**Background**

A small furniture workshop makes chairs to order for dining rooms furnished in the French taste of the late eighteenth century. Its customers ask for an armless lyre-back side chair to use every day at the table. They also want to carry it from room to room, so it can't be a showpiece. The workshop expects to sell about 120 a year, made in batches.

**Goals**

- One adult sits upright at a table 720 to 760 mm high. The highest part of the seat is 420 to 470 mm above the floor.
- The back rises at least 250 mm above the tallest table, so that the ornament shows.
- The seat gives under the sitter, and can be renewed without opening a joint of the frame.
- No fastener is in sight.

**Constraints**

- Place at the table: at most 600 mm wide and 500 mm deep, over everything.
- Mass: at most 5 kg.
- Seat load: 1,300 N, also when the sitter perches on one edge.
- Back load: 450 N rearward at the top of the back or in the middle of the lyre, with the sitter in place and the front feet held.
- Foot load: 500 N against the front of the frame below the seat.
- The lyre's strings take 50 N from a hand without staying bent.
- Heated rooms, 35 to 65 % relative humidity. Seasonal movement must not split or loosen anything.
- The four feet lie within 1 mm of one plane.

## Design

**What leaning back does to the frame**

The back load governs. The crest is about 1.05 m above the floor, 0.64 m above the side seat rails. Each side carries half of 450 N, so the moment at the seat is 225 N × 0.64 m = 144 Nm. A free chair would tip first: 1,300 N × 0.18 m / 1.05 m is about 220 N. That is why the front feet are held for this case.

The seat load is milder. Spread along the front rail, 381 mm between shoulders, it gives 1,300 × 0.381 / 12 = 41 Nm at each end.

**Posts that run from the floor to the shoulder**

The back could be a separate frame tenoned into short rear legs. The joint would then sit at the seat, where bending is greatest. With 7 mm walls in a 36 × 35 mm post, the tenon is 22 × 21 mm: 135 Nm / 1,620 mm³ = 83 MPa, near walnut's breaking strength of about 100 MPa. So each rear post is one piece of walnut. It is round below the seat, square where the seat rails enter, and flat and curved above.

The balloon of the back can't be one board, because its grain would run across the curve somewhere. I part it at upright joints 171 mm from the centre line, where the hoop runs at about 45°. The posts have upright grain and the crest has level grain, so neither is badly short-grained. The back leans 3° and is hollow to a 900 mm radius, for sitting upright.

**Side rails that hold the back up**

A round peg is the simple joint for a seat rail. The rail's end is 26 mm wide, so a peg with any shoulder is about 22 mm: 144 Nm / 1,045 mm³ = 138 MPa, above beech's 110 MPa. A flat tenon 34 mm high and 14 mm thick has twice the modulus, and 144 Nm / 2,100 mm³ = 69 MPa. This sets the side rail's thickness at 36 mm. The front and rear rails are 28 mm thick, with tenons 26 × 12 mm; the front one sees 41 Nm / 1,020 mm³ = 40 MPa.

The tenons meet inside the legs, so their inner corners are mitred. All four rails are beech, since the seat hides them.

**Rungs that share the racking**

Two round rungs on each side relieve the seat rail. Their 13.9 mm tenons enter 14 mm sockets. In the posts, side and rear sockets stand at different heights, which leaves 4 to 5 mm of wood between them.

At the front, a fluted bar 34 × 14 mm ties the legs. Even with no restraint from its ends, a 500 N foot gives 500 × 0.386 / 4 = 48 Nm, or about 60 MPa at a flute. Its tenon is stepped to pass 4 mm above the side rung's socket. A turned cross stretcher joins the two lower side rungs 54 mm behind the front legs, away from the heels.

**A seat that can be cut off and woven again**

A solid walnut seat 340 mm deep would swell by about 340 × 0.27 % × 5 = 4.6 mm as its moisture goes from 7 to 12 %, against a frame that doesn't move. It would also be hard. Twisted rush cord, 5 mm thick, gives under the sitter and is wound on the finished frame. The rails are free all round, with edges rounded to 10 mm for the cord. There is about 70 mm of room for the hand between the weave and the fluted bar.

**A lyre that can move**

The lyre is a walnut board with upright grain, 22 mm thick behind its raised ornament. Its foot is glued into a pedestal on the back rail. Its two tips stand 160 mm apart, and the same moisture change moves each by about 1.1 mm. Glued tips would strain the crest, so their tenons float dry in mortises with 3.5 mm of room on each side. Tips and tenon ends also stop 1.5 mm short, since the lyre rises as its pedestal swells.

A 4 mm walnut string with a free length of 253 mm would snap at about 20 N. Hard brass rod sees 50 × 253 / 8 / 6.28 = 252 MPa at 50 N, below its yield, provided the ends are held stiffly. Each end is therefore bedded 14 mm deep in epoxy, and walnut slips close the grooves from behind. The strings lie 12 mm behind the lyre's face, clear of the sitter's back.

**Ornament that a cutter can reach**

Rows of 5.5 mm pearls sit in a rebate 3 mm deep, so they end just below the face. The leaves are 2.5 mm high and open to the front. The flutes have the radius of a ball cutter. Their square feet, and the sharp inside corners of the border round the lyre's rosette, are left for a chisel.

**Making 120 a year**

- Front legs and round stretchers are turned, then bored where needed. The legs are 448 mm long and straight.
- Posts are routed from both faces, with ball cutters for the round leg. Their upper part stands up to about 70 mm outside the leg's axis, too far off balance for turning.
- The crest, back rail, lyre and fluted bar are jointed while the blank is still square, then routed.
- Seat rails are tenoned on end, then routed and rounded.
- Strings are sawn from rod. Brass rod, rush cord and adhesives are bought.

**Putting it together**

1. Lay the strings into the lyre from behind and glue in the slips. Glue the lyre's foot into the back rail and lower the crest, dry, onto its tips, with card in the gaps above them until the frame has set.
2. Glue up each side: post, two rungs, seat rail, front leg.
3. Into the left side go the rear rungs, the front and rear seat rails, the fluted bar, the cross stretcher and the back assembly.
4. Close the right side, clamp on a flat table and level the feet.
5. Sand, oil and wax the whole frame, then weave and stuff the seat. No glue face is ever oiled.

**Check against the brief**

- Seat height: met. The four fields crown at 437 to 448 mm, within 420 to 470 mm.
- Back above the table: met. The chair is 1,065 mm high, 305 mm above a 760 mm table, where 250 mm is asked.
- Place at the table: met, 510 mm wide over the seat and about 451 mm deep, against 600 and 500 mm.
- Renewable seat, no fastener in sight: met. The cord is cut off and new cord is wound on rails that stay in place, and the frame has no screws or nails.
- Mass: missed. I estimate 5.4 kg against 5 kg. The thick side rails and back cost the difference, and I keep them for the back load. The bows of the seat rails hold about 0.9 dm³ of beech, 0.65 kg; only part of it can go, because short grain near the tenons could break under the back load. So the rails are hollowed on the inside no deeper than the inner faces of their tenons, 6 mm at the sides and 11 mm at front and rear, and the tenons' grain runs from end to end. That saves 0.22 dm³, 0.16 kg. The back has to gain mass, so the buyer must say whether more than 5 kg will do.
- Seat load: missed as drawn, then to be tested. Bending has margin, but the bowed rails also twist their tenons. A load along a side rail lies about 27 mm outside them on average: 1,300 × 0.027 / 2 = 18 Nm on each, or about 13 MPa in the front one. Beech shears at about 14 MPa, so these tenons must thicken first.
- Back load: missed as drawn, then to be tested first, because its margins are thin. The rungs should bring the side rail's rear joint down to an estimated 118 Nm, against 135 to 165 Nm for the glued joint. With 450 N on the lyre, the rosette block, stressed across its grain, and the twisted ends of the back rail reach an estimated 85 to 90 % of their strength. Strength scatters by about 15 % between boards, and by more across the grain, so one board in five or more is weaker than that, and a breaking back throws the sitter. Block, back rail and side rail tenons must grow until such boards hold too; how much has to be worked out, and it adds mass.
- Foot load: to be tested on the fluted bar; 60 MPa against about 100. Missed on the cross stretcher, which a foot between the legs can reach: with free ends, its 15.5 mm necks beside the ball see 46 Nm / 366 mm³ = 126 MPa. They must be thickened.
- Strings: to be tested. The result depends on the epoxy holding the ends stiff.
- Humidity: to be tested for some weeks each at 35 and 65 %, since a heating season would only dry the wood. The tenons of the lyre's tips have room, 3.5 mm for 1.1 mm of movement. The tips follow the sloping underside of the crest, and moving 1.1 mm outward brings them about 0.4 mm nearer to it. The pedestal's swelling lifts them by another 73 × 0.27 % × 5 = 1.0 mm. Tips that touched the crest would press 1.4 mm into it, so tips and tenon ends are cut 1.5 mm short. The crest's underside, 40 mm above its joints, rises too, by 40 × 0.27 % × 5 = 0.5 mm, and that is the margin.
- Feet: to be tested on each chair after levelling.

Some walls are thin because the outline of the back fixes its width: about 4 mm round the tips of the crest's tenons and about 6 mm above the lyre's mortises.

The model below doesn't have the stronger block, back rail and side rail tenons that the back and seat loads call for, nor the thicker necks of the cross stretcher, and it can't be released without them.

design.py (build123d, millimetres) builds the pieces and their assembly, and ends with product, the parts list, where each made piece names the folder of its shop programs. Its other words: bodies: what moves as one, the first standing still; joins: how the copies of a body hold; order: each copy with the way it comes from, and how far; in_place: wound, tied or threaded where it sits; carries: the load of its use; yearly: how many are made in a year; spec: the ratings, loads, sizes and flows of such a product.

FILE: design.py
"""Lyre-back side chair in walnut, with a seat woven from rush."""
from functools import cache
from math import cos, hypot, radians, sin, sqrt, tan

from build123d import *


# Stance. Each side frame lies in one plane, which opens toward the front and leans in at the top.
REAR_FOOT_X, SPAN = 168, 363  # rear foot from the centre line; foot to foot along a side
FLARE, SPLAY, RAKE = 8, 1, 1.2  # degrees: side in plan, side leaning in, legs leaning toward each other
SOLE = 6  # radius on which each foot stands
LOW_REAR_Z, LOW_SIDE_Z, HIGH_REAR_Z, HIGH_SIDE_Z, FLUTED_Z = 86, 104, 271, 290, 300
SEAT_RAIL_Z, SIDE_RAIL_Z, REAR_SETBACK = 409, 412, 2  # seat rails, and the rear one behind the legs' axes
CROSS_SETBACK = 54  # cross stretcher behind the front legs

# Joints
PLAY, END_PLAY = 0.1, 0.2  # glue lines
SOCKET, SPIGOT, PAST = 14, 27, 4  # round tenons: diameter, length, reach past the leg's axis
POST_TENON, LEG_TENON = (34, 14, 32), (28, 14, 28)  # flat tenons of the side seat rail: width, thickness, length
FRONT_TENON, REAR_TENON = (26, 12, 27), (26, 12, 23)  # of the other seat rails
MITRE, TENON_OUT = 11, 4  # they meet inside the legs, and stand outward to be longer
POST_SEAT, LEG_SEAT = 22, 20  # flats for their shoulders, from the legs' axes
CREST_TENON, CREST_TIP = (31, 12, 18), 13  # its top slopes with the hoop, down to this width
RAIL_TENON, FOOT_TENON = (21, 17, 21), (44, 10, 22)  # of the back rail, and of the lyre in its pedestal
TIP_TENON, TIP_ROOM, TIP_SHORT, CORNER = (16, 10, 25), 3.5, 1.5, 3  # the lyre's tips float dry, with room beside and above; corners of recesses
BAR_HAUNCH, BAR_TENON = (30, 8, 7), (14, 8, 19)  # the second goes on from the first, over the side stretcher's socket

# Turnings: radius, place along the axis, and the radius of the arc that leads there (+ bead, - cove)
HEAD, HEAD_CORNER, HEAD_Z, LEG_TOP = 42, 23, (392, 434), 448  # square head of the front leg, its corners turned off
FRONT_LEG = [
    (SOLE, 0), (8.5, 2.5), (8.5, 27), (11, 60, 18.5), (12, 62), (10.5, 64), (12, 68, -4),  # peg and ball
    (18, 69), (20, 72, 3), (20, 135), (18.5, 138, 3), (12, 142), (12, 144), (10, 147, -4),  # drum
    (10, 155), (18, 255), (20.5, 300, 450), (20.5, 328), (12.5, 346, 24),  # baluster
    (14.5, 348), (14, 362, -8.5), (20, 367, 8), (19, 373, 5), (20, 374), (20, HEAD_Z[0] - 1),  # neck and bead
    (HEAD_CORNER, HEAD_Z[0]), (HEAD_CORNER, HEAD_Z[1] - 1), (17, HEAD_Z[1]),  # head
    (17, 436), (17, 441, 2.6), (9, 445, 20), (4, LEG_TOP, 7)]  # button
REAR_LEG = [
    (SOLE, 0), (7, 1), (7, 10), (9, 13, -3.5), (16, 42, 18), (17, 48, -3.2),  # peg and ball; round coves
    (20, 52, 5), (20, 136), (18, 139, 3.5), (14, 142), (12, 147, -7),  # drum
    (12, 155), (18.5, 250), (20.5, 305, 800), (20.5, 323), (13, 343, 28), (13, 351, -6)]  # baluster and neck
POMMEL = [REAR_LEG[-1][:2], (36, 380)]  # where the round leg meets the square of the post
CROSS_HALF = [
    (16.5, 2), (15.5, 3), (11, 11, 12), (11, 14, 2.5), (8.5, 16), (9, 22, -5), (12, 24), (12, 26),  # ball and neck
    (15.5, 32, 6), (7.5, 123), (10.5, 125), (10.5, 130, 2.6), (9.5, 132), (11, 149, 17), (8.5, 165, -60), (7.5, 184)]
SCRIBE = 1  # width of the lines scribed round the turnings
LEG_SCRIBES, CROSS_SCRIBES = [(20, 133), (20.5, 319), (20.5, 322)], [(15.2, -35), (15.2, 35)]
ROD_END, ROD_MIDDLE, SWELL = 8, 9.5, 13.5  # radii of the plain stretchers, and where the lower side ones swell

# Fluted stretcher
BAR_HEIGHT, BAR_THICK, BAR_BOW, BAR_EDGE, BAR_LINE_Y = 34, 14, 14, 2, 12.5
BAR_SEAT = 19  # its flat on the leg, from the axis
FLUTES, FLUTE_PITCH, FLUTE_R, FLUTE_DEPTH, FLUTE_Y = 13, 29, 4, 2.5, (-8, 5)

# Back, in its own plane: x across, y up from the seat, z toward the sitter.
# Curves are given for the right half, as runs of tangent arcs: the heading at the start, then the points.
BACK_ORIGIN, LEAN, HOLLOW = (0, -9, 450), 3, 900  # it leans back, and is hollow in plan to this radius
HOOP_THICK, HOOP_TAPER, RAIL_THICK = 35, 0.5, 26  # the hoop at the seat, and the angle by which it thins upward
POST_X, POST_FOOT, JOINT_X = (145, 181), -115, 171
SQUARE_X, SQUARE_Y, COVE = 141, -20, 8  # within the weave the post is left full: inner face, top, and the cove above
HOOP_INNER = [90, (POST_X[0], 0), (POST_X[0], 140), (179, 326), (198, 433), (156, 527)]
HOOP_OUTER = [94, (POST_X[1], 0), (179, 176), (210, 340), (226, 428), (176, 547)]
PEARL, PEARL_INSET, REBATE, REBATE_DEPTH = 5.5, 3, 8, 3
HOOP_COUNT, RAIL_COUNT, ARM_COUNT, SCROLL_COUNT = 178, 35, 47, 6  # pearls
LINE, LINE_DEPTH, LINE_INSET = 1.5, 1, 3.5  # the line scratched along the plain edges
RELIEF = 2.5  # height of the carved leaves, which are given by root, tip and width

RAIL_UNDER = [-39, (58, 126), (97, 109), (POST_X[0], 106)]
PEDESTAL_X, PEDESTAL_Y = 81, (147, 190)
RAIL_OVER = [-42, (PEDESTAL_X, PEDESTAL_Y[0]), (110, 132), (POST_X[0], 129)]
PEDESTAL = [180, (PEDESTAL_X, 150), (41, 181), (33, PEDESTAL_Y[1])]
PEDESTAL_LEAVES = [
    ((2, 188), (9, 160), 7), ((19, 188), (12, 160), 7), ((22, 188), (31, 160), 7), ((36, 186), (34, 160), 6),
    ((0, 174), (0, 148.5), 9), ((10.5, 165), (11, 148.5), 8), ((21, 174), (22, 148.5), 9),
    ((32.5, 165), (35, 148.5), 8), ((39, 168), (54, 149), 8)]

LYRE_FACE, LYRE_THICK = -3, 22
LYRE_REAR = LYRE_FACE - LYRE_THICK
BLOCK_X, BLOCK_Y, NECK_X, BORDER = 32, (195, 240), 28, 3.5
YOKE_X, YOKE_Y, ARCH_R, ARCH_Y = (33, 38), (493, 520), 18, 527
SCROLL, SCROLL_R, SCROLL_ARC, TIP_X, TIP_Y = (81, 549), 16, (214, 420), (70, 92), 580
ARM_INNER = [1, (BLOCK_X, 236), (92, 281), (87, 352), (62, 373)], [124, (62, 373), (32, 475), (TIP_X[0], TIP_Y)]
ARM_OUTER = [11, (BLOCK_X, 198), (89, 231), (71, 402), (60, 418), (70, 539)]
ARM_SCRATCH = [3, (BLOCK_X + 3, 232.5), (95.5, 280), (90, 354), (64.5, 376)], [124, (64.5, 376), (35.5, 475), (53.5, 545), (83, 560)]
EYE_SCRATCH = [120, (73.5, 543), (82, 555), (86, 547), (77, 547)]  # winds in round the eye of the scroll
ROSETTE_Y = sum(BLOCK_Y) / 2
LYRE_LEAVES = [
    ((3, ROSETTE_Y + 2), (27, 235), 11), ((3, ROSETTE_Y - 2), (27, 200), 11), ((7, ROSETTE_Y), (27, ROSETTE_Y), 8),
    ((0, ROSETTE_Y + 3), (0, 235), 8), ((0, ROSETTE_Y - 3), (0, 200), 8),  # rosette
    ((0, 514), (0, 497.5), 9), ((8, 510), (27, 499), 9), ((0, 521), (0, 540.5), 7), ((6, 521), (8, 538), 6)]  # flower
LYRE_BERRIES = [(0, ROSETTE_Y, 4.5), (0, 518, 4), (8.5, 516, 4.5)]  # x, y, radius
STRINGS, STRING, STRING_PITCH = 5, 4, (13.5, 12.5)  # hard brass rods, which fan out toward the block
SLIP_HEIGHT, SLIP_THICK = 18, 6  # a slip, let into the rear of block and yoke, shuts their grooves
STRING_Y, STRING_Z, STRING_ROOM = (224, 509), LYRE_REAR + SLIP_THICK + STRING / 2, 2  # grooves, and room at each end
STRING_LENGTH = STRING_Y[1] - STRING_Y[0] - 2 * STRING_ROOM

# Seat
SIDE_RAIL_THICK, SEAT_RAIL_THICK, SEAT_RAIL_END, SEAT_RAIL_EDGE = 36, 28, 26, 10
FRONT_BULGE, SIDE_BULGE, REAR_BULGE = 26, 43, 20
CORD, RIB = 5, 0.7  # thickness of a strand, and its relief
SEAT_CENTRE, FRONT_CORNER, REAR_CORNER = (0, -178, 412), (188.5, -329, 428), (140.5, -35.5, 433)  # ends of the valleys
FRONT_NOSE, REAR_NOSE = (FRONT_CORNER[0], -372), (REAR_CORNER[0], 12)  # where the rim of the weave meets the legs
SIDE_NOSES = (232, FRONT_CORNER[1]), (186, -29)
FRONT_ROLL, SIDE_ROLL, REAR_ROLL = (408, 22, 12), (412, 24, 5), (412, 24, 20)  # round a rail: height, radius, slope off it
BELLY = 387  # underside of the weave


# ---- Where the legs and the members between them stand

def side_frame(side):
    lift = SOLE * sin(radians(hypot(SPLAY, RAKE)))
    return Pos(side * REAR_FOOT_X, 0, lift) * Rot(Z=side * FLARE) * Rot(Y=-side * SPLAY)


def front_leg_at(side):
    return side_frame(side) * Pos(0, -SPAN) * Rot(X=-RAKE) * Rot(Z=-side * FLARE)


def along(height, side=1, rear=PAST, front=PAST):
    """Place and length of a member of a side frame, which ends so far past the legs' axes: z runs forward along it, x outward."""
    middle = (side_frame(side) * Pos(0, (rear - SPAN - front) / 2, height)).position
    forward = Vector(0, -1).rotate(Axis.Z, side * FLARE)
    length = round(SPAN - 2 * height * tan(radians(RAKE)) + rear + front)
    return Plane(middle, forward.rotate(Axis.Z, side * 90), forward), length


def side_rail(side=1):
    return along(SIDE_RAIL_Z, side, -POST_SEAT, -LEG_SEAT)


def across(leg, height, facing, length=None, past=PAST):
    """Place and length of a member from side to side: z runs to the right along it, x outward."""
    end = (leg * Pos(0, 0, height)).position
    return Plane((0, end.Y, end.Z), (0, facing, 0), (1, 0, 0)), length or round(2 * (end.X + past))


def socket(member, end, piece):
    """The floor of the socket for one end (1 or -1) of a member, in the frame of the piece that holds it."""
    plane, length = member
    return Plane(piece.inverse() * plane.location * Rot(X=90 + 90 * end) * Pos(0, 0, -length / 2 - END_PLAY))


def shoulder(member, end, out=TENON_OUT):
    """The shoulder at one end (1 or -1) of a seat rail, in its own frame."""
    return Plane((out, 0, end * member[1] / 2), (0, 1, 0), (0, 0, end))


def mating(piece, member, joint, size):
    """A joint of a member, in the frame of the piece that holds it."""
    return Plane(piece.inverse() * member.location * joint.location), size


BACK = Plane(BACK_ORIGIN, (1, 0, 0), (0, -cos(radians(LEAN)), sin(radians(LEAN))))
FRONT_AT, REAR_AT = front_leg_at(1), side_frame(1) * Rot(X=RAKE)
POST_LEG = BACK.location.inverse() * REAR_AT
LOW_SIDE, HIGH_SIDE, SIDE_RAIL = along(LOW_SIDE_Z), along(HIGH_SIDE_Z), side_rail()
FRONT_RAIL = across(FRONT_AT, SEAT_RAIL_Z, -1, past=-LEG_SEAT)
REAR_RAIL = across(Pos(0, REAR_SETBACK) * REAR_AT, SEAT_RAIL_Z, 1, length=2 * SQUARE_X)
HIGH_REAR = across(REAR_AT, HIGH_REAR_Z, 1)
LOW_REAR = across(REAR_AT, LOW_REAR_Z, 1, length=HIGH_REAR[1])
SWELL_AT = LOW_SIDE[1] / 2 - PAST - CROSS_SETBACK
CROSS = across(LOW_SIDE[0].location, SWELL_AT, -1)

BAR_END = (FRONT_AT * Pos(0, 0, FLUTED_Z)).position
BAR = Plane((0, BAR_END.Y, BAR_END.Z), (1, 0, 0), (0, -1, 0))
BAR_HALF = round(BAR_END.X - BAR_SEAT)
BAR_RADIUS = round((BAR_HALF**2 + BAR_BOW**2) / (2 * BAR_BOW), -1)  # of its front face
BAR_FRONT = BAR_THICK / 2 + BAR_BOW
FLUTE_X = [(i - FLUTES // 2) * FLUTE_PITCH for i in range(FLUTES)]

# Shoulders of the flat tenons, and floors of the round sockets
CREST_JOINT = Plane((JOINT_X, 530, 2.5), (0, 1, 0), (1, 0, 0))
RAIL_JOINT = Plane((POST_X[0], 117.5, -3.5), (0, 1, 0), (1, 0, 0))
FOOT_JOINT = Plane((0, PEDESTAL_Y[1], LYRE_FACE - LYRE_THICK / 2), (1, 0, 0), (0, -1, 0))
TIP_JOINT = Plane((80, 568, -12.5), (1, 0, 0), (0, 1, 0))
SLIP_SEATS = [Plane((0, y, LYRE_REAR), (way, 0, 0), (0, 0, 1)) for y, way in ((BLOCK_Y[1], -1), (YOKE_Y[0], 1))]
BAR_JOINT = Plane((BAR_HALF, 0, 0), (0, 1, 0), (1, 0, 0))
BAR_ENDS = [(BAR_JOINT, BAR_HAUNCH), (Plane(Pos(BAR_HAUNCH[2], (BAR_HAUNCH[0] - BAR_TENON[0]) / 2) * BAR_JOINT.location), BAR_TENON)]
SIDE_ENDS = [(shoulder(SIDE_RAIL, -1, out=0), POST_TENON), (shoulder(SIDE_RAIL, 1), LEG_TENON)]
FRONT_ENDS = [(shoulder(FRONT_RAIL, end), FRONT_TENON) for end in (-1, 1)]
REAR_ENDS = [(shoulder(REAR_RAIL, end), REAR_TENON) for end in (-1, 1)]
LEG_BAR = [mating(FRONT_AT, BAR, *end) for end in BAR_ENDS]
LEG_SIDE, LEG_FRONT = mating(FRONT_AT, SIDE_RAIL[0], *SIDE_ENDS[1]), mating(FRONT_AT, FRONT_RAIL[0], *FRONT_ENDS[1])
POST_SIDE, POST_REAR = mating(BACK.location, SIDE_RAIL[0], *SIDE_ENDS[0]), mating(BACK.location, REAR_RAIL[0], *REAR_ENDS[1])
LEG_FLATS = [(LEG_BAR[0][0], BAR_HEIGHT), (LEG_FRONT[0], SEAT_RAIL_THICK), (LEG_SIDE[0], SIDE_RAIL_THICK)]
LEG_SOCKETS = [socket(member, 1, FRONT_AT) for member in (LOW_SIDE, HIGH_SIDE)]
POST_SOCKETS = [socket(member, -1, BACK.location) for member in (LOW_SIDE, HIGH_SIDE)]
POST_SOCKETS += [socket(member, 1, BACK.location) for member in (LOW_REAR, HIGH_REAR)]
SWELL_SOCKET = socket(CROSS, 1, LOW_SIDE[0].location)


# ---- Features that several pieces share

def both(shape):
    return [shape, shape.mirror(Plane.YZ)]


def tenon(joint, size, play=PLAY, extra=0):
    """A round-ended tenon on its shoulder."""
    width, thick, length = size
    with BuildPart() as part:
        with BuildSketch(joint):
            SlotOverall(width - play, thick - play)
        extrude(amount=length + extra)
    return part.part


def mortise(joint, size):
    return tenon(joint, size, play=0, extra=END_PLAY)


def crest_tenon(play=PLAY, extra=0):
    """It fills the tip of the post: level below, sloping above."""
    width, thick, length = CREST_TENON
    with BuildPart() as part:
        for depth, wide in ((0, width), (length + extra, CREST_TIP)):
            with BuildSketch(CREST_JOINT.offset(depth)), Locations(((wide - width) / 2, 0)):
                SlotOverall(wide - play, thick - play)
        loft(ruled=True)
    return part.part


def tip_mortise():
    width, thick, length = TIP_TENON
    with BuildPart() as part:
        with BuildSketch(TIP_JOINT):
            RectangleRounded(width + 2 * TIP_ROOM, thick, CORNER)
        extrude(amount=length + END_PLAY)
    return part.part


def bores(floors):
    return [Solid.make_cylinder(SOCKET / 2, SPIGOT + 3, floor) for floor in floors]


def profile(points):
    """The half section of a turning."""
    with BuildSketch() as section:
        with BuildLine():
            for start, end in zip(points, points[1:]):
                if len(end) == 3:
                    RadiusArc(start[:2], end[:2], -end[2])
                else:
                    Line(start[:2], end)
            Polyline(points[-1][:2], (0, points[-1][1]), (0, points[0][1]), points[0])
        make_face()
    return section.face()


def turning(points, scribes=()):
    with BuildPart() as part:
        with BuildSketch(Plane.XZ):
            add(profile(points))
            for place in scribes:
                with Locations(place):
                    Circle(SCRIBE / 2, mode=Mode.SUBTRACT)
        revolve(axis=Axis.Z)
    return part.part


def curve(*runs):
    with BuildLine() as line:
        for heading, *points in runs:
            way = Vector(1, 0).rotate(Axis.Z, heading)
            for start, end in zip(points, points[1:]):
                straight = way.get_angle(Vector(end) - start) < 0.01
                way = (Line(start, end) if straight else TangentArc(start, end, tangent=way)) % 1
    return line.wire()


def arch(run):
    """A run continued over the crown and down the left side."""
    return curve(run + [(-x, y) for x, y in run[:0:-1]])


def stepped(run):
    """A run at each side, and a level line between them."""
    heading, *points = run
    left = [(-x, y) for x, y in points]
    return curve([180 - heading, *left], [0, left[0], points[0]], run).mirror(Plane.YZ)


def beside(edge, left):
    """The curve that runs this far to the left of an edge."""
    return edge.offset_2d(abs(left), side=Side.LEFT if left > 0 else Side.RIGHT, closed=False)


def band(edge, half_width):
    return Face(edge.offset_2d(half_width))


def sag(x):
    """Height of the hollow face of the back."""
    return HOLLOW - sqrt(HOLLOW**2 - x**2)


def hollow(depth, foot=-250):
    """All that lies in front of the back's face, or less than this depth behind it."""
    return Solid.make_cylinder(HOLLOW + depth, 1000, Plane((0, foot, HOLLOW), (1, 0, 0), (0, 1, 0)))


def moulded(outline, behind, pearled_edge, line):
    """A member of the back: hollow in front, with a rebate for the pearls and a scratched line."""
    with BuildPart() as part:
        extrude(outline, amount=50, both=True)
        add(behind, mode=Mode.INTERSECT)
        with BuildPart(mode=Mode.SUBTRACT) as front:  # it runs out in a cove at the seat
            add(hollow(0, SQUARE_Y))
            fillet(front.edges().sort_by(Axis.Y)[0], COVE)
        for path, half_width, depth in ((pearled_edge, REBATE, REBATE_DEPTH), (line, LINE / 2, LINE_DEPTH)):
            with BuildPart(mode=Mode.SUBTRACT):
                extrude(band(path, half_width), amount=50, both=True)
                add(hollow(depth), mode=Mode.INTERSECT)
    return part.part


def pearl_row(edge, count, margin=0):
    """Evenly spaced places along an edge that has the wood on its left."""
    row = beside(edge, PEARL_INSET)
    return [row @ ((margin + i + 0.5) / (count + 2 * margin)) for i in range(count)]


def pearls(places, face=sag):
    return [Pos(p.X, p.Y, face(p.X) - REBATE_DEPTH) * Rot(Z=90) * Solid.make_sphere(PEARL / 2) for p in places]


def leaf(root, tip, width):
    """A pointed leaf with a midrib, lying on z = 0: what two spheres have in common"""
    root, tip = Vector(root), Vector(tip)
    half = (tip - root).length / 2
    aside, down = half**2 / width - width / 4, (half**2 - RELIEF**2) / (2 * RELIEF)
    with BuildPart() as part:
        for side, mode in ((1, Mode.ADD), (-1, Mode.INTERSECT)):
            with Locations((0, side * aside, -down)):
                Sphere(hypot(aside, down, half), rotation=(0, 90, 0), mode=mode)
        split(bisect_by=Plane.XY.offset(-0.2))
    return Plane((root + tip) / 2, tip - root, (0, 0, 1)) * part.part


def leaves(right_half):
    return [copy for root, tip, width in right_half for copy in both(leaf(root, tip, width))[:2 if tip[0] else 1]]


# ---- Back

HOOP_EDGE, HOOP_LINE = arch(HOOP_OUTER), beside(arch(HOOP_INNER), -LINE_INSET)
RAIL_EDGE, RAIL_LINE = stepped(RAIL_UNDER), beside(stepped(RAIL_OVER), -LINE_INSET)
ARM_EDGES = curve(ARM_OUTER), Wire([Edge.make_circle(SCROLL_R, Plane(SCROLL), *SCROLL_ARC)])
ARM_LINES = curve(*ARM_SCRATCH), curve(EYE_SCRATCH)
HOOP_PEARLS, RAIL_PEARLS = pearl_row(HOOP_EDGE, HOOP_COUNT), pearl_row(RAIL_EDGE, RAIL_COUNT)
CREST_PEARLS, POST_PEARLS = [p for p in HOOP_PEARLS if abs(p.X) < JOINT_X], [p for p in HOOP_PEARLS if p.X > JOINT_X]
ARM_PEARLS = pearl_row(ARM_EDGES[0], ARM_COUNT, margin=0.25) + pearl_row(ARM_EDGES[1], SCROLL_COUNT)
LYRE_PEARLS = [Vector(side * p.X, p.Y) for side in (1, -1) for p in ARM_PEARLS]


def hoop_outline(crest):
    """The balloon of the back, parted at its upright joints: the crest, or else the right post."""
    with BuildSketch() as outline:
        with BuildLine():
            add([arch(HOOP_INNER), HOOP_EDGE])
            neck = Line(HOOP_INNER[1], (POST_X[0], SQUARE_Y + COVE))
            cove = TangentArc(neck @ 1, (SQUARE_X, SQUARE_Y), tangent=neck % 1)
            foot = Polyline(cove @ 1, (SQUARE_X, POST_FOOT), (POST_X[1], POST_FOOT), HOOP_OUTER[1])
            mirror([neck, cove, foot], Plane.YZ)
        make_face()
        with Locations((0, CREST_JOINT.origin.Y + 40)):
            Rectangle(2 * JOINT_X, 150, mode=Mode.INTERSECT if crest else Mode.SUBTRACT)
    return outline.faces().sort_by(Axis.X)[-1]


def hoop(crest):
    return moulded(hoop_outline(crest), Rot(X=HOOP_TAPER) * hollow(HOOP_THICK), HOOP_EDGE, HOOP_LINE)


def make_crest_rail():
    with BuildPart() as part:
        add(hoop(crest=True))
        add(both(crest_tenon()))
        add(both(tip_mortise()), mode=Mode.SUBTRACT)
        add(pearls(CREST_PEARLS))
    return part.part

@cache
def make_right_post():
    with BuildPart() as part:
        add(hoop(crest=False))
        with BuildSketch(POST_SIDE[0]):  # the front of the square faces the side rail
            Rectangle(3 * SIDE_RAIL_THICK, 2 * HEAD)
        extrude(amount=-HEAD, mode=Mode.SUBTRACT)
        with BuildSketch(Plane(POST_LEG * Plane.XZ.location)):
            (_, neck), (radius, square) = POMMEL
            Polygon((0, 0), (2 * radius, 0), (2 * radius, square), *POMMEL[::-1], (0, neck), align=None)
        revolve(axis=Axis.Z.located(POST_LEG), mode=Mode.SUBTRACT)
        add(POST_LEG * turning(REAR_LEG))
        add(bores(POST_SOCKETS), mode=Mode.SUBTRACT)
        add([mortise(*POST_SIDE), mortise(*POST_REAR), mortise(RAIL_JOINT, RAIL_TENON), crest_tenon(0, END_PLAY)], mode=Mode.SUBTRACT)
        add(pearls(POST_PEARLS))
    return part.part


def make_left_post():
    return make_right_post().mirror(Plane.YZ)


def rail_outline():
    with BuildSketch() as outline:
        with BuildLine():
            add([curve(run) for run in (RAIL_UNDER, RAIL_OVER, PEDESTAL)])
            Line(RAIL_UNDER[-1], RAIL_OVER[-1])
            Line(RAIL_OVER[1], PEDESTAL[1])
            Polyline(PEDESTAL[-1], (0, PEDESTAL_Y[1]), (0, RAIL_UNDER[1][1]), RAIL_UNDER[1])
        make_face()
        mirror(about=Plane.YZ)
    return outline.face()

def make_back_rail():
    with BuildPart() as part:
        add(moulded(rail_outline(), hollow(RAIL_THICK), RAIL_EDGE, RAIL_LINE))
        with Locations((0, PEDESTAL_Y[0], -RELIEF)):  # the ground of the leaves
            Box(2 * POST_X[0], PEDESTAL_Y[1], RAIL_THICK, align=(Align.CENTER, Align.MIN, Align.MIN), mode=Mode.SUBTRACT)
        with Locations((0, 0, -RELIEF)):
            add(leaves(PEDESTAL_LEAVES))
        add(both(tenon(RAIL_JOINT, RAIL_TENON)))
        add(mortise(FOOT_JOINT, FOOT_TENON), mode=Mode.SUBTRACT)
        add(pearls(RAIL_PEARLS))
    return part.part


def tablets():
    """Outlines of the rosette block and of the yoke with its arch."""
    with BuildSketch() as sketch:
        with Locations((0, ROSETTE_Y)):
            Rectangle(2 * BLOCK_X, BLOCK_Y[1] - BLOCK_Y[0])
        Polygon((-YOKE_X[0], YOKE_Y[0]), *zip(YOKE_X, YOKE_Y), (-YOKE_X[1], YOKE_Y[1]), align=None)
        with Locations((0, ARCH_Y)):
            Circle(ARCH_R)
            Rectangle(2 * ARCH_R, ARCH_R, align=(Align.CENTER, Align.MAX))
    return sketch.sketch


def lyre_outline():
    with BuildSketch() as outline:
        with BuildLine():
            add([curve(*ARM_INNER), ARM_EDGES[0]])
            Line(ARM_OUTER[1], ARM_INNER[0][1])
            Polyline(ARM_INNER[1][-1], (TIP_X[1], TIP_Y), (TIP_X[1], SCROLL[1]), ARM_OUTER[-1])
        make_face()
        with Locations(SCROLL):
            Circle(SCROLL_R)
        add(Pos(0, -TIP_SHORT) * hoop_outline(crest=True), mode=Mode.SUBTRACT)  # the tip follows the crest, but stops short of it
        mirror(about=Plane.YZ)
        add(tablets())
        with Locations((0, sum(YOKE_Y) / 2)):
            Rectangle(2 * (YOKE_X[1] + BORDER), YOKE_Y[1] - YOKE_Y[0])
        with Locations((0, PEDESTAL_Y[1])):
            Rectangle(2 * NECK_X, ROSETTE_Y - PEDESTAL_Y[1], align=(Align.CENTER, Align.MIN))
    return outline.face()


def string_planes():
    """Where the groove of each string starts in the rosette block: z runs up along it, x to the rear."""
    ends = [[Vector((i - STRINGS // 2) * pitch, y, STRING_Z) for pitch, y in zip(STRING_PITCH, STRING_Y)] for i in range(STRINGS)]
    return [Plane(low, (0, 0, -1), high - low) for low, high in ends]


def slip(play=0):
    with BuildPart() as part:
        Box(2 * BLOCK_X - play, SLIP_HEIGHT - play / 2, SLIP_THICK, align=(Align.CENTER, Align.MIN, Align.MIN))
        fillet(part.edges().filter_by(Axis.Z).group_by(Axis.Y)[-1], CORNER)
    return part.part


def make_slip():
    return slip(PLAY)


def make_lyre():
    face = Plane.XY.offset(LYRE_FACE)
    with BuildPart() as part:
        with BuildSketch(face):
            add(lyre_outline())
        extrude(amount=-LYRE_THICK)
        for paths, half_width, depth in ((ARM_EDGES, REBATE, REBATE_DEPTH), (ARM_LINES, LINE / 2, LINE_DEPTH)):
            with BuildSketch(face):
                add([band(path, half_width) for path in paths])
                mirror(about=Plane.YZ)
                Rectangle(2 * BLOCK_X, 2 * BLOCK_Y[1], mode=Mode.SUBTRACT)
            extrude(amount=-depth, mode=Mode.SUBTRACT)
        with BuildSketch(face):  # raised borders round the rosette and the flower
            add(tablets())
            offset(amount=-BORDER, kind=Kind.INTERSECTION, mode=Mode.SUBTRACT)
        extrude(amount=-LYRE_FACE)
        with Locations(face):
            add(leaves(LYRE_LEAVES))
        for x, y, radius in LYRE_BERRIES:
            with Locations(*{(side * x, y, LYRE_FACE + RELIEF - radius) for side in (1, -1)}):
                Sphere(radius)
        add(tenon(FOOT_JOINT, FOOT_TENON))
        with BuildSketch(TIP_JOINT):
            Rectangle(TIP_TENON[0], TIP_TENON[1] - PLAY)
            mirror(about=Plane.YZ.offset(-TIP_JOINT.origin.X))
        extrude(amount=TIP_TENON[2] - TIP_SHORT)
        add([seat * slip() for seat in SLIP_SEATS], mode=Mode.SUBTRACT)
        with BuildSketch(*string_planes()):  # the strings are laid in from behind
            with Locations((LYRE_THICK / 2, 0)):
                SlotCenterToCenter(LYRE_THICK, STRING + PLAY)
        extrude(amount=STRING_Y[1] - STRING_Y[0], mode=Mode.SUBTRACT)
        add(pearls(LYRE_PEARLS, lambda x: LYRE_FACE))
    return part.part


def make_string():
    with BuildPart() as part:
        Cylinder(STRING / 2, STRING_LENGTH, align=(Align.CENTER, Align.CENTER, Align.MIN))
    return part.part


# ---- Front legs and stretchers

@cache
def make_right_leg():
    with BuildPart() as part:
        add(turning(FRONT_LEG, LEG_SCRIBES))
        Box(HEAD, HEAD, 3 * LEG_TOP, mode=Mode.INTERSECT)
        add(bores(LEG_SOCKETS), mode=Mode.SUBTRACT)
        for joint, height in LEG_FLATS:  # flats for the shoulders
            with BuildSketch(joint):
                Rectangle(height + 2 * END_PLAY, HEAD)
            extrude(amount=-LEG_SEAT, mode=Mode.SUBTRACT)
        add([mortise(*joint) for joint in (*LEG_BAR, LEG_FRONT, LEG_SIDE)], mode=Mode.SUBTRACT)
    return part.part


def make_left_leg():
    return make_right_leg().mirror(Plane.YZ)


def bow(x, radius=BAR_RADIUS):
    """Height of the front of the fluted stretcher, or of another arc about the same centre."""
    return BAR_FRONT - BAR_RADIUS + sqrt(radius**2 - x**2)


def flute():
    """Round at the top and cut square at the foot."""
    with BuildPart() as part:
        with Locations((0, FLUTE_Y[1])):
            Sphere(FLUTE_R, rotation=(90, 0, 90))
            Cylinder(FLUTE_R, FLUTE_Y[1] - FLUTE_Y[0], rotation=(90, 0, 90), align=(Align.CENTER, Align.CENTER, Align.MIN))
    return part.part


def make_fluted_stretcher():
    with BuildPart() as part:
        with BuildSketch(Plane.ZY):
            with Locations((BAR_FRONT, 0)):
                section = Rectangle(BAR_THICK, BAR_HEIGHT, align=(Align.MAX, Align.CENTER))
            fillet(section.vertices().group_by(Axis.X)[-1], BAR_EDGE)
            with Locations((BAR_FRONT, BAR_LINE_Y), (BAR_FRONT, -BAR_LINE_Y)):
                Rectangle(2 * LINE_DEPTH, LINE, mode=Mode.SUBTRACT)
        revolve(axis=Axis((0, 0, BAR_FRONT - BAR_RADIUS), (0, 1, 0)))
        Box(2 * BAR_HALF, 2 * BAR_HEIGHT, 4 * BAR_FRONT, mode=Mode.INTERSECT)
        with Locations(*[(x, 0, bow(x) + FLUTE_R - FLUTE_DEPTH) for x in FLUTE_X]):
            add(flute(), mode=Mode.SUBTRACT)
        for end in BAR_ENDS:
            add(both(tenon(*end)))
    return part.part


def rung(length, middle):
    """The profile of a stretcher: a chamfered round tenon at each end of its middle."""
    radius, end = (SOCKET - PLAY) / 2, length / 2
    spigot = [(radius, end - SPIGOT), (radius, end - 1), (radius - 1, end)]
    return [(r, -z) for r, z in spigot[::-1]] + middle + spigot


def plain_rung(length):
    reach = length / 2 - SPIGOT - 4
    return rung(length, [(ROD_END, -reach), (ROD_END, reach, reach**2 / (2 * (ROD_MIDDLE - ROD_END)))])


HIGH_SIDE_RUNG, REAR_RUNG = plain_rung(HIGH_SIDE[1]), plain_rung(HIGH_REAR[1])
LOW_SIDE_RUNG = rung(LOW_SIDE[1], [(ROD_MIDDLE, SPIGOT + 4 - LOW_SIDE[1] / 2), (ROD_MIDDLE + 1, SWELL_AT - 45),
                                   (SWELL, SWELL_AT - 20, -80), (SWELL - 2, SWELL_AT + 27, 72)])
CROSS_LEFT = [(r, -z, *outer[2:]) for (r, z, *_), outer in zip(CROSS_HALF[::-1], [(), *CROSS_HALF[:0:-1]])]
CROSS_RUNG = rung(CROSS[1], CROSS_LEFT + CROSS_HALF)


def make_upper_side_stretcher():
    return turning(HIGH_SIDE_RUNG)


def make_rear_stretcher():
    return turning(REAR_RUNG)


def make_cross_stretcher():
    return turning(CROSS_RUNG, CROSS_SCRIBES)


def make_lower_side_stretcher():
    with BuildPart() as part:
        add(turning(LOW_SIDE_RUNG))
        add(bores([SWELL_SOCKET]), mode=Mode.SUBTRACT)
    return part.part


# ---- Seat

def seat_rail_outline(length, bulge, inside):
    """Convex outside, and hollow inside to this distance from the middle of its ends"""
    half, width = length / 2, SEAT_RAIL_END / 2
    with BuildSketch(Plane.XZ) as outline:
        with BuildLine():
            ThreePointArc((width, -half), (width + bulge, 0), (width, half))
            Line((width, half), (-width, half))
            ThreePointArc((-width, half), (inside, 0), (-width, -half))
            Line((-width, -half), (width, -half))
        make_face()
    return outline.sketch.face()


def mitred_tenon(joint, size):
    """Its inner corner is cut off, where it meets the next one inside the leg."""
    outward = Vector(1, 0, 0)
    corner = joint.offset(size[2] - MITRE).origin - outward * size[1] / 2
    return tenon(joint, size).split(Plane(corner, z_dir=outward - joint.z_dir))


def seat_rail(length, bulge, thick, ends):
    inside = min(joint.origin.X - size[1] / 2 for joint, size in ends)  # the hollow spares the grain of the tenons
    with BuildPart() as part:
        extrude(seat_rail_outline(length, bulge, inside), amount=thick / 2, both=True)
        fillet([edge for edge in part.edges() if edge.length > length / 2], SEAT_RAIL_EDGE)
        add([mitred_tenon(*end) for end in ends])
    return part.part


def make_front_seat_rail():
    return seat_rail(FRONT_RAIL[1], FRONT_BULGE, SEAT_RAIL_THICK, FRONT_ENDS)


def make_side_seat_rail():
    return seat_rail(SIDE_RAIL[1], SIDE_BULGE, SIDE_RAIL_THICK, SIDE_ENDS)


def make_rear_seat_rail():
    return seat_rail(REAR_RAIL[1], REAR_BULGE, SEAT_RAIL_THICK, REAR_ENDS)


def rush_field(plane, rail, bulge, roll, noses, corners):
    """The strands wound round one rail. Each runs in to a valley, where it passes under those of the next field."""
    height, radius, slope = roll
    start, end = (Vector(*nose, height) for nose in noses)
    rim = Edge.make_three_point_arc(start, (start + end) / 2 + plane.x_dir * bulge, end)
    centre, strands, sections = Vector(SEAT_CENTRE), round((end - start).length / 2 / CORD), []  # to each side of the middle
    for strand in [i + part for i in range(-strands, strands) for part in (0, 0.3, 0.7)] + [strands]:
        furrow = 0 if strand % 1 else RIB
        nose = rim @ (0.5 + strand / strands / 2)
        tail = centre + (Vector(corners[strand > 0]) - centre) * abs(strand / strands)
        outward = Vector(nose.X - tail.X, nose.Y - tail.Y).normalized()
        reach = (tail - nose).dot(outward) + radius
        over, under = (reach, tail.Z - furrow - height), (reach, BELLY + furrow - height)
        with BuildLine(Plane(nose - outward * radius, outward, outward.cross(Vector(0, 0, 1)))) as loop:
            turn = CenterArc((0, 0), radius - furrow, -90, 180 - slope)
            TangentArc(turn @ 1, over, tangent=turn % 1)
            Polyline(over, under, turn @ 0)
        sections.append(Wire(loop.line.edges()))
    with BuildPart() as part:
        add(Solid.make_loft(sections, ruled=True), clean=False)
        add(plane.location * rail, clean=False, mode=Mode.SUBTRACT)
    return part.part


def make_rush_seat():
    """Four fields, drawn solid with the stuffing between their layers"""
    def pair(point):
        return (-point[0], *point[1:]), point

    front = rush_field(FRONT_RAIL[0], make_front_seat_rail(), FRONT_BULGE, FRONT_ROLL, pair(FRONT_NOSE), pair(FRONT_CORNER))
    rear = rush_field(REAR_RAIL[0], make_rear_seat_rail(), REAR_BULGE, REAR_ROLL, pair(REAR_NOSE), pair(REAR_CORNER))
    side = rush_field(SIDE_RAIL[0], make_side_seat_rail(), SIDE_BULGE, SIDE_ROLL, SIDE_NOSES, (FRONT_CORNER, REAR_CORNER))
    return front.fuse(rear, *both(side), glue=True)


if __name__ == "__main__":
    back = BACK.location
    assembly = Compound(children=[
        back * make_left_post(),  # Left post
        back * make_right_post(),  # Right post
        back * make_crest_rail(),  # Crest rail
        back * make_back_rail(),  # Back rail
        back * make_lyre(),  # Lyre
        *[back * plane.offset(STRING_ROOM).location * make_string() for plane in string_planes()],  # String
        *[back * seat.location * make_slip() for seat in SLIP_SEATS],  # Slip
        front_leg_at(-1) * make_left_leg(),  # Left leg
        front_leg_at(1) * make_right_leg(),  # Right leg
        BAR.location * make_fluted_stretcher(),  # Fluted stretcher
        CROSS[0].location * make_cross_stretcher(),  # Cross stretcher
        *[along(LOW_SIDE_Z, side)[0].location * make_lower_side_stretcher() for side in (-1, 1)],  # Lower side stretcher
        *[along(HIGH_SIDE_Z, side)[0].location * make_upper_side_stretcher() for side in (-1, 1)],  # Upper side stretcher
        *[plane.location * make_rear_stretcher() for plane, _ in (LOW_REAR, HIGH_REAR)],  # Rear stretcher
        FRONT_RAIL[0].location * make_front_seat_rail(),  # Front seat rail
        REAR_RAIL[0].location * make_rear_seat_rail(),  # Rear seat rail
        *[side_rail(side)[0].location * make_side_seat_rail() for side in (-1, 1)],  # Side seat rail
        make_rush_seat(),  # Rush seat
    ])

WOODS = {
    "walnut": ["Left post", "Right post", "Crest rail", "Back rail", "Lyre", "Slip", "Left leg", "Right leg", "Fluted stretcher",
               "Cross stretcher", "Lower side stretcher", "Upper side stretcher", "Rear stretcher"],
    "beech": ["Front seat rail", "Rear seat rail", "Side seat rail"]}
STRING_COPIES, SLIP_COPIES = [f"String-{i + 1}" for i in range(STRINGS)], ["Slip-1", "Slip-2"]
REAR_MEMBERS = ["Rear stretcher-1", "Rear stretcher-2", "Rear seat rail-1"]
FRONT_MEMBERS = ["Fluted stretcher-1", "Front seat rail-1"]
GLUED = [("Lyre-1", other) for other in ["Back rail-1", *STRING_COPIES, *SLIP_COPIES]]
SIDE_GROUPS = []
for copy, hand, side in ((1, "Left", -1), (2, "Right", 1)):
    post, leg, forward = f"{hand} post-1", f"{hand} leg-1", along(0, side)[0].z_dir
    members = [f"{name}-{copy}" for name in ("Lower side stretcher", "Upper side stretcher", "Side seat rail")]
    GLUED += [(post, other) for other in ["Crest rail-1", "Back rail-1", *REAR_MEMBERS, *members]]
    GLUED += [(leg, other) for other in FRONT_MEMBERS + members] + [("Cross stretcher-1", members[0])]
    SIDE_GROUPS.append({"group": f"{hand} side", "steps": [
        {"put": [post]}, {"put": members, "from": forward, "travel": 40}, {"put": [leg], "from": forward, "travel": 40}]})

product = {
    "name": "Lyre-back chair with a rush seat",
    "yearly": 120,
    "pieces": {
        **{name: {"folder": name.lower().replace(" ", "_"), "material": wood, "finish": finish}
           for wood, finish in (("walnut", "oiled walnut"), ("beech", "beech")) for name in WOODS[wood]},
        "String": {"folder": "string", "material": "brass C260", "finish": "brass"},
        "Rush seat": {"bought": f"twisted rush cord {CORD} mm, by the coil, woven on the frame and stuffed with its offcuts",
                      "material": "rush", "finish": "#d2bb84 fabric", "grams": 900},
    },
    "bodies": {"chair": ["Left post-1"]},
    "joins": [[*pair, "glue"] for pair in GLUED]
    + [["Rush seat-1", rail, "tie"] for rail in ("Front seat rail-1", "Rear seat rail-1", "Side seat rail-1", "Side seat rail-2")],
    "order": [
        {"group": "splat", "steps": [
            {"put": ["Lyre-1"]},
            {"put": STRING_COPIES, "from": -BACK.z_dir, "travel": 20},
            {"put": SLIP_COPIES, "from": -BACK.z_dir, "travel": 20},
            {"put": ["Back rail-1"], "from": -BACK.y_dir, "travel": 30},
            {"put": ["Crest rail-1"], "from": BACK.y_dir, "travel": 90}]},
        *SIDE_GROUPS,
        {"put": ["@Left side"]},
        {"put": [*REAR_MEMBERS, *FRONT_MEMBERS, "Cross stretcher-1"], "from": [1, 0, 0], "travel": 60},
        {"put": ["@splat"], "from": [1, 0, 0], "travel": 60},
        {"put": ["@Right side"], "from": [1, 0, 0], "travel": 80},
        # The frame is glued in bare wood. Once it has set it is sanded, oiled and waxed as a whole, and then the seat is woven.
        {"put": ["Rush seat-1"], "in_place": "wound"},
    ],
    "carries": [{"on": ["Rush seat-1"], "newtons": 1300}],
    "spec": {"loads": [{"on": copy, "newtons": 450, "way": [0, 1, 0]} for copy in ("Crest rail-1", "Lyre-1")]},
}
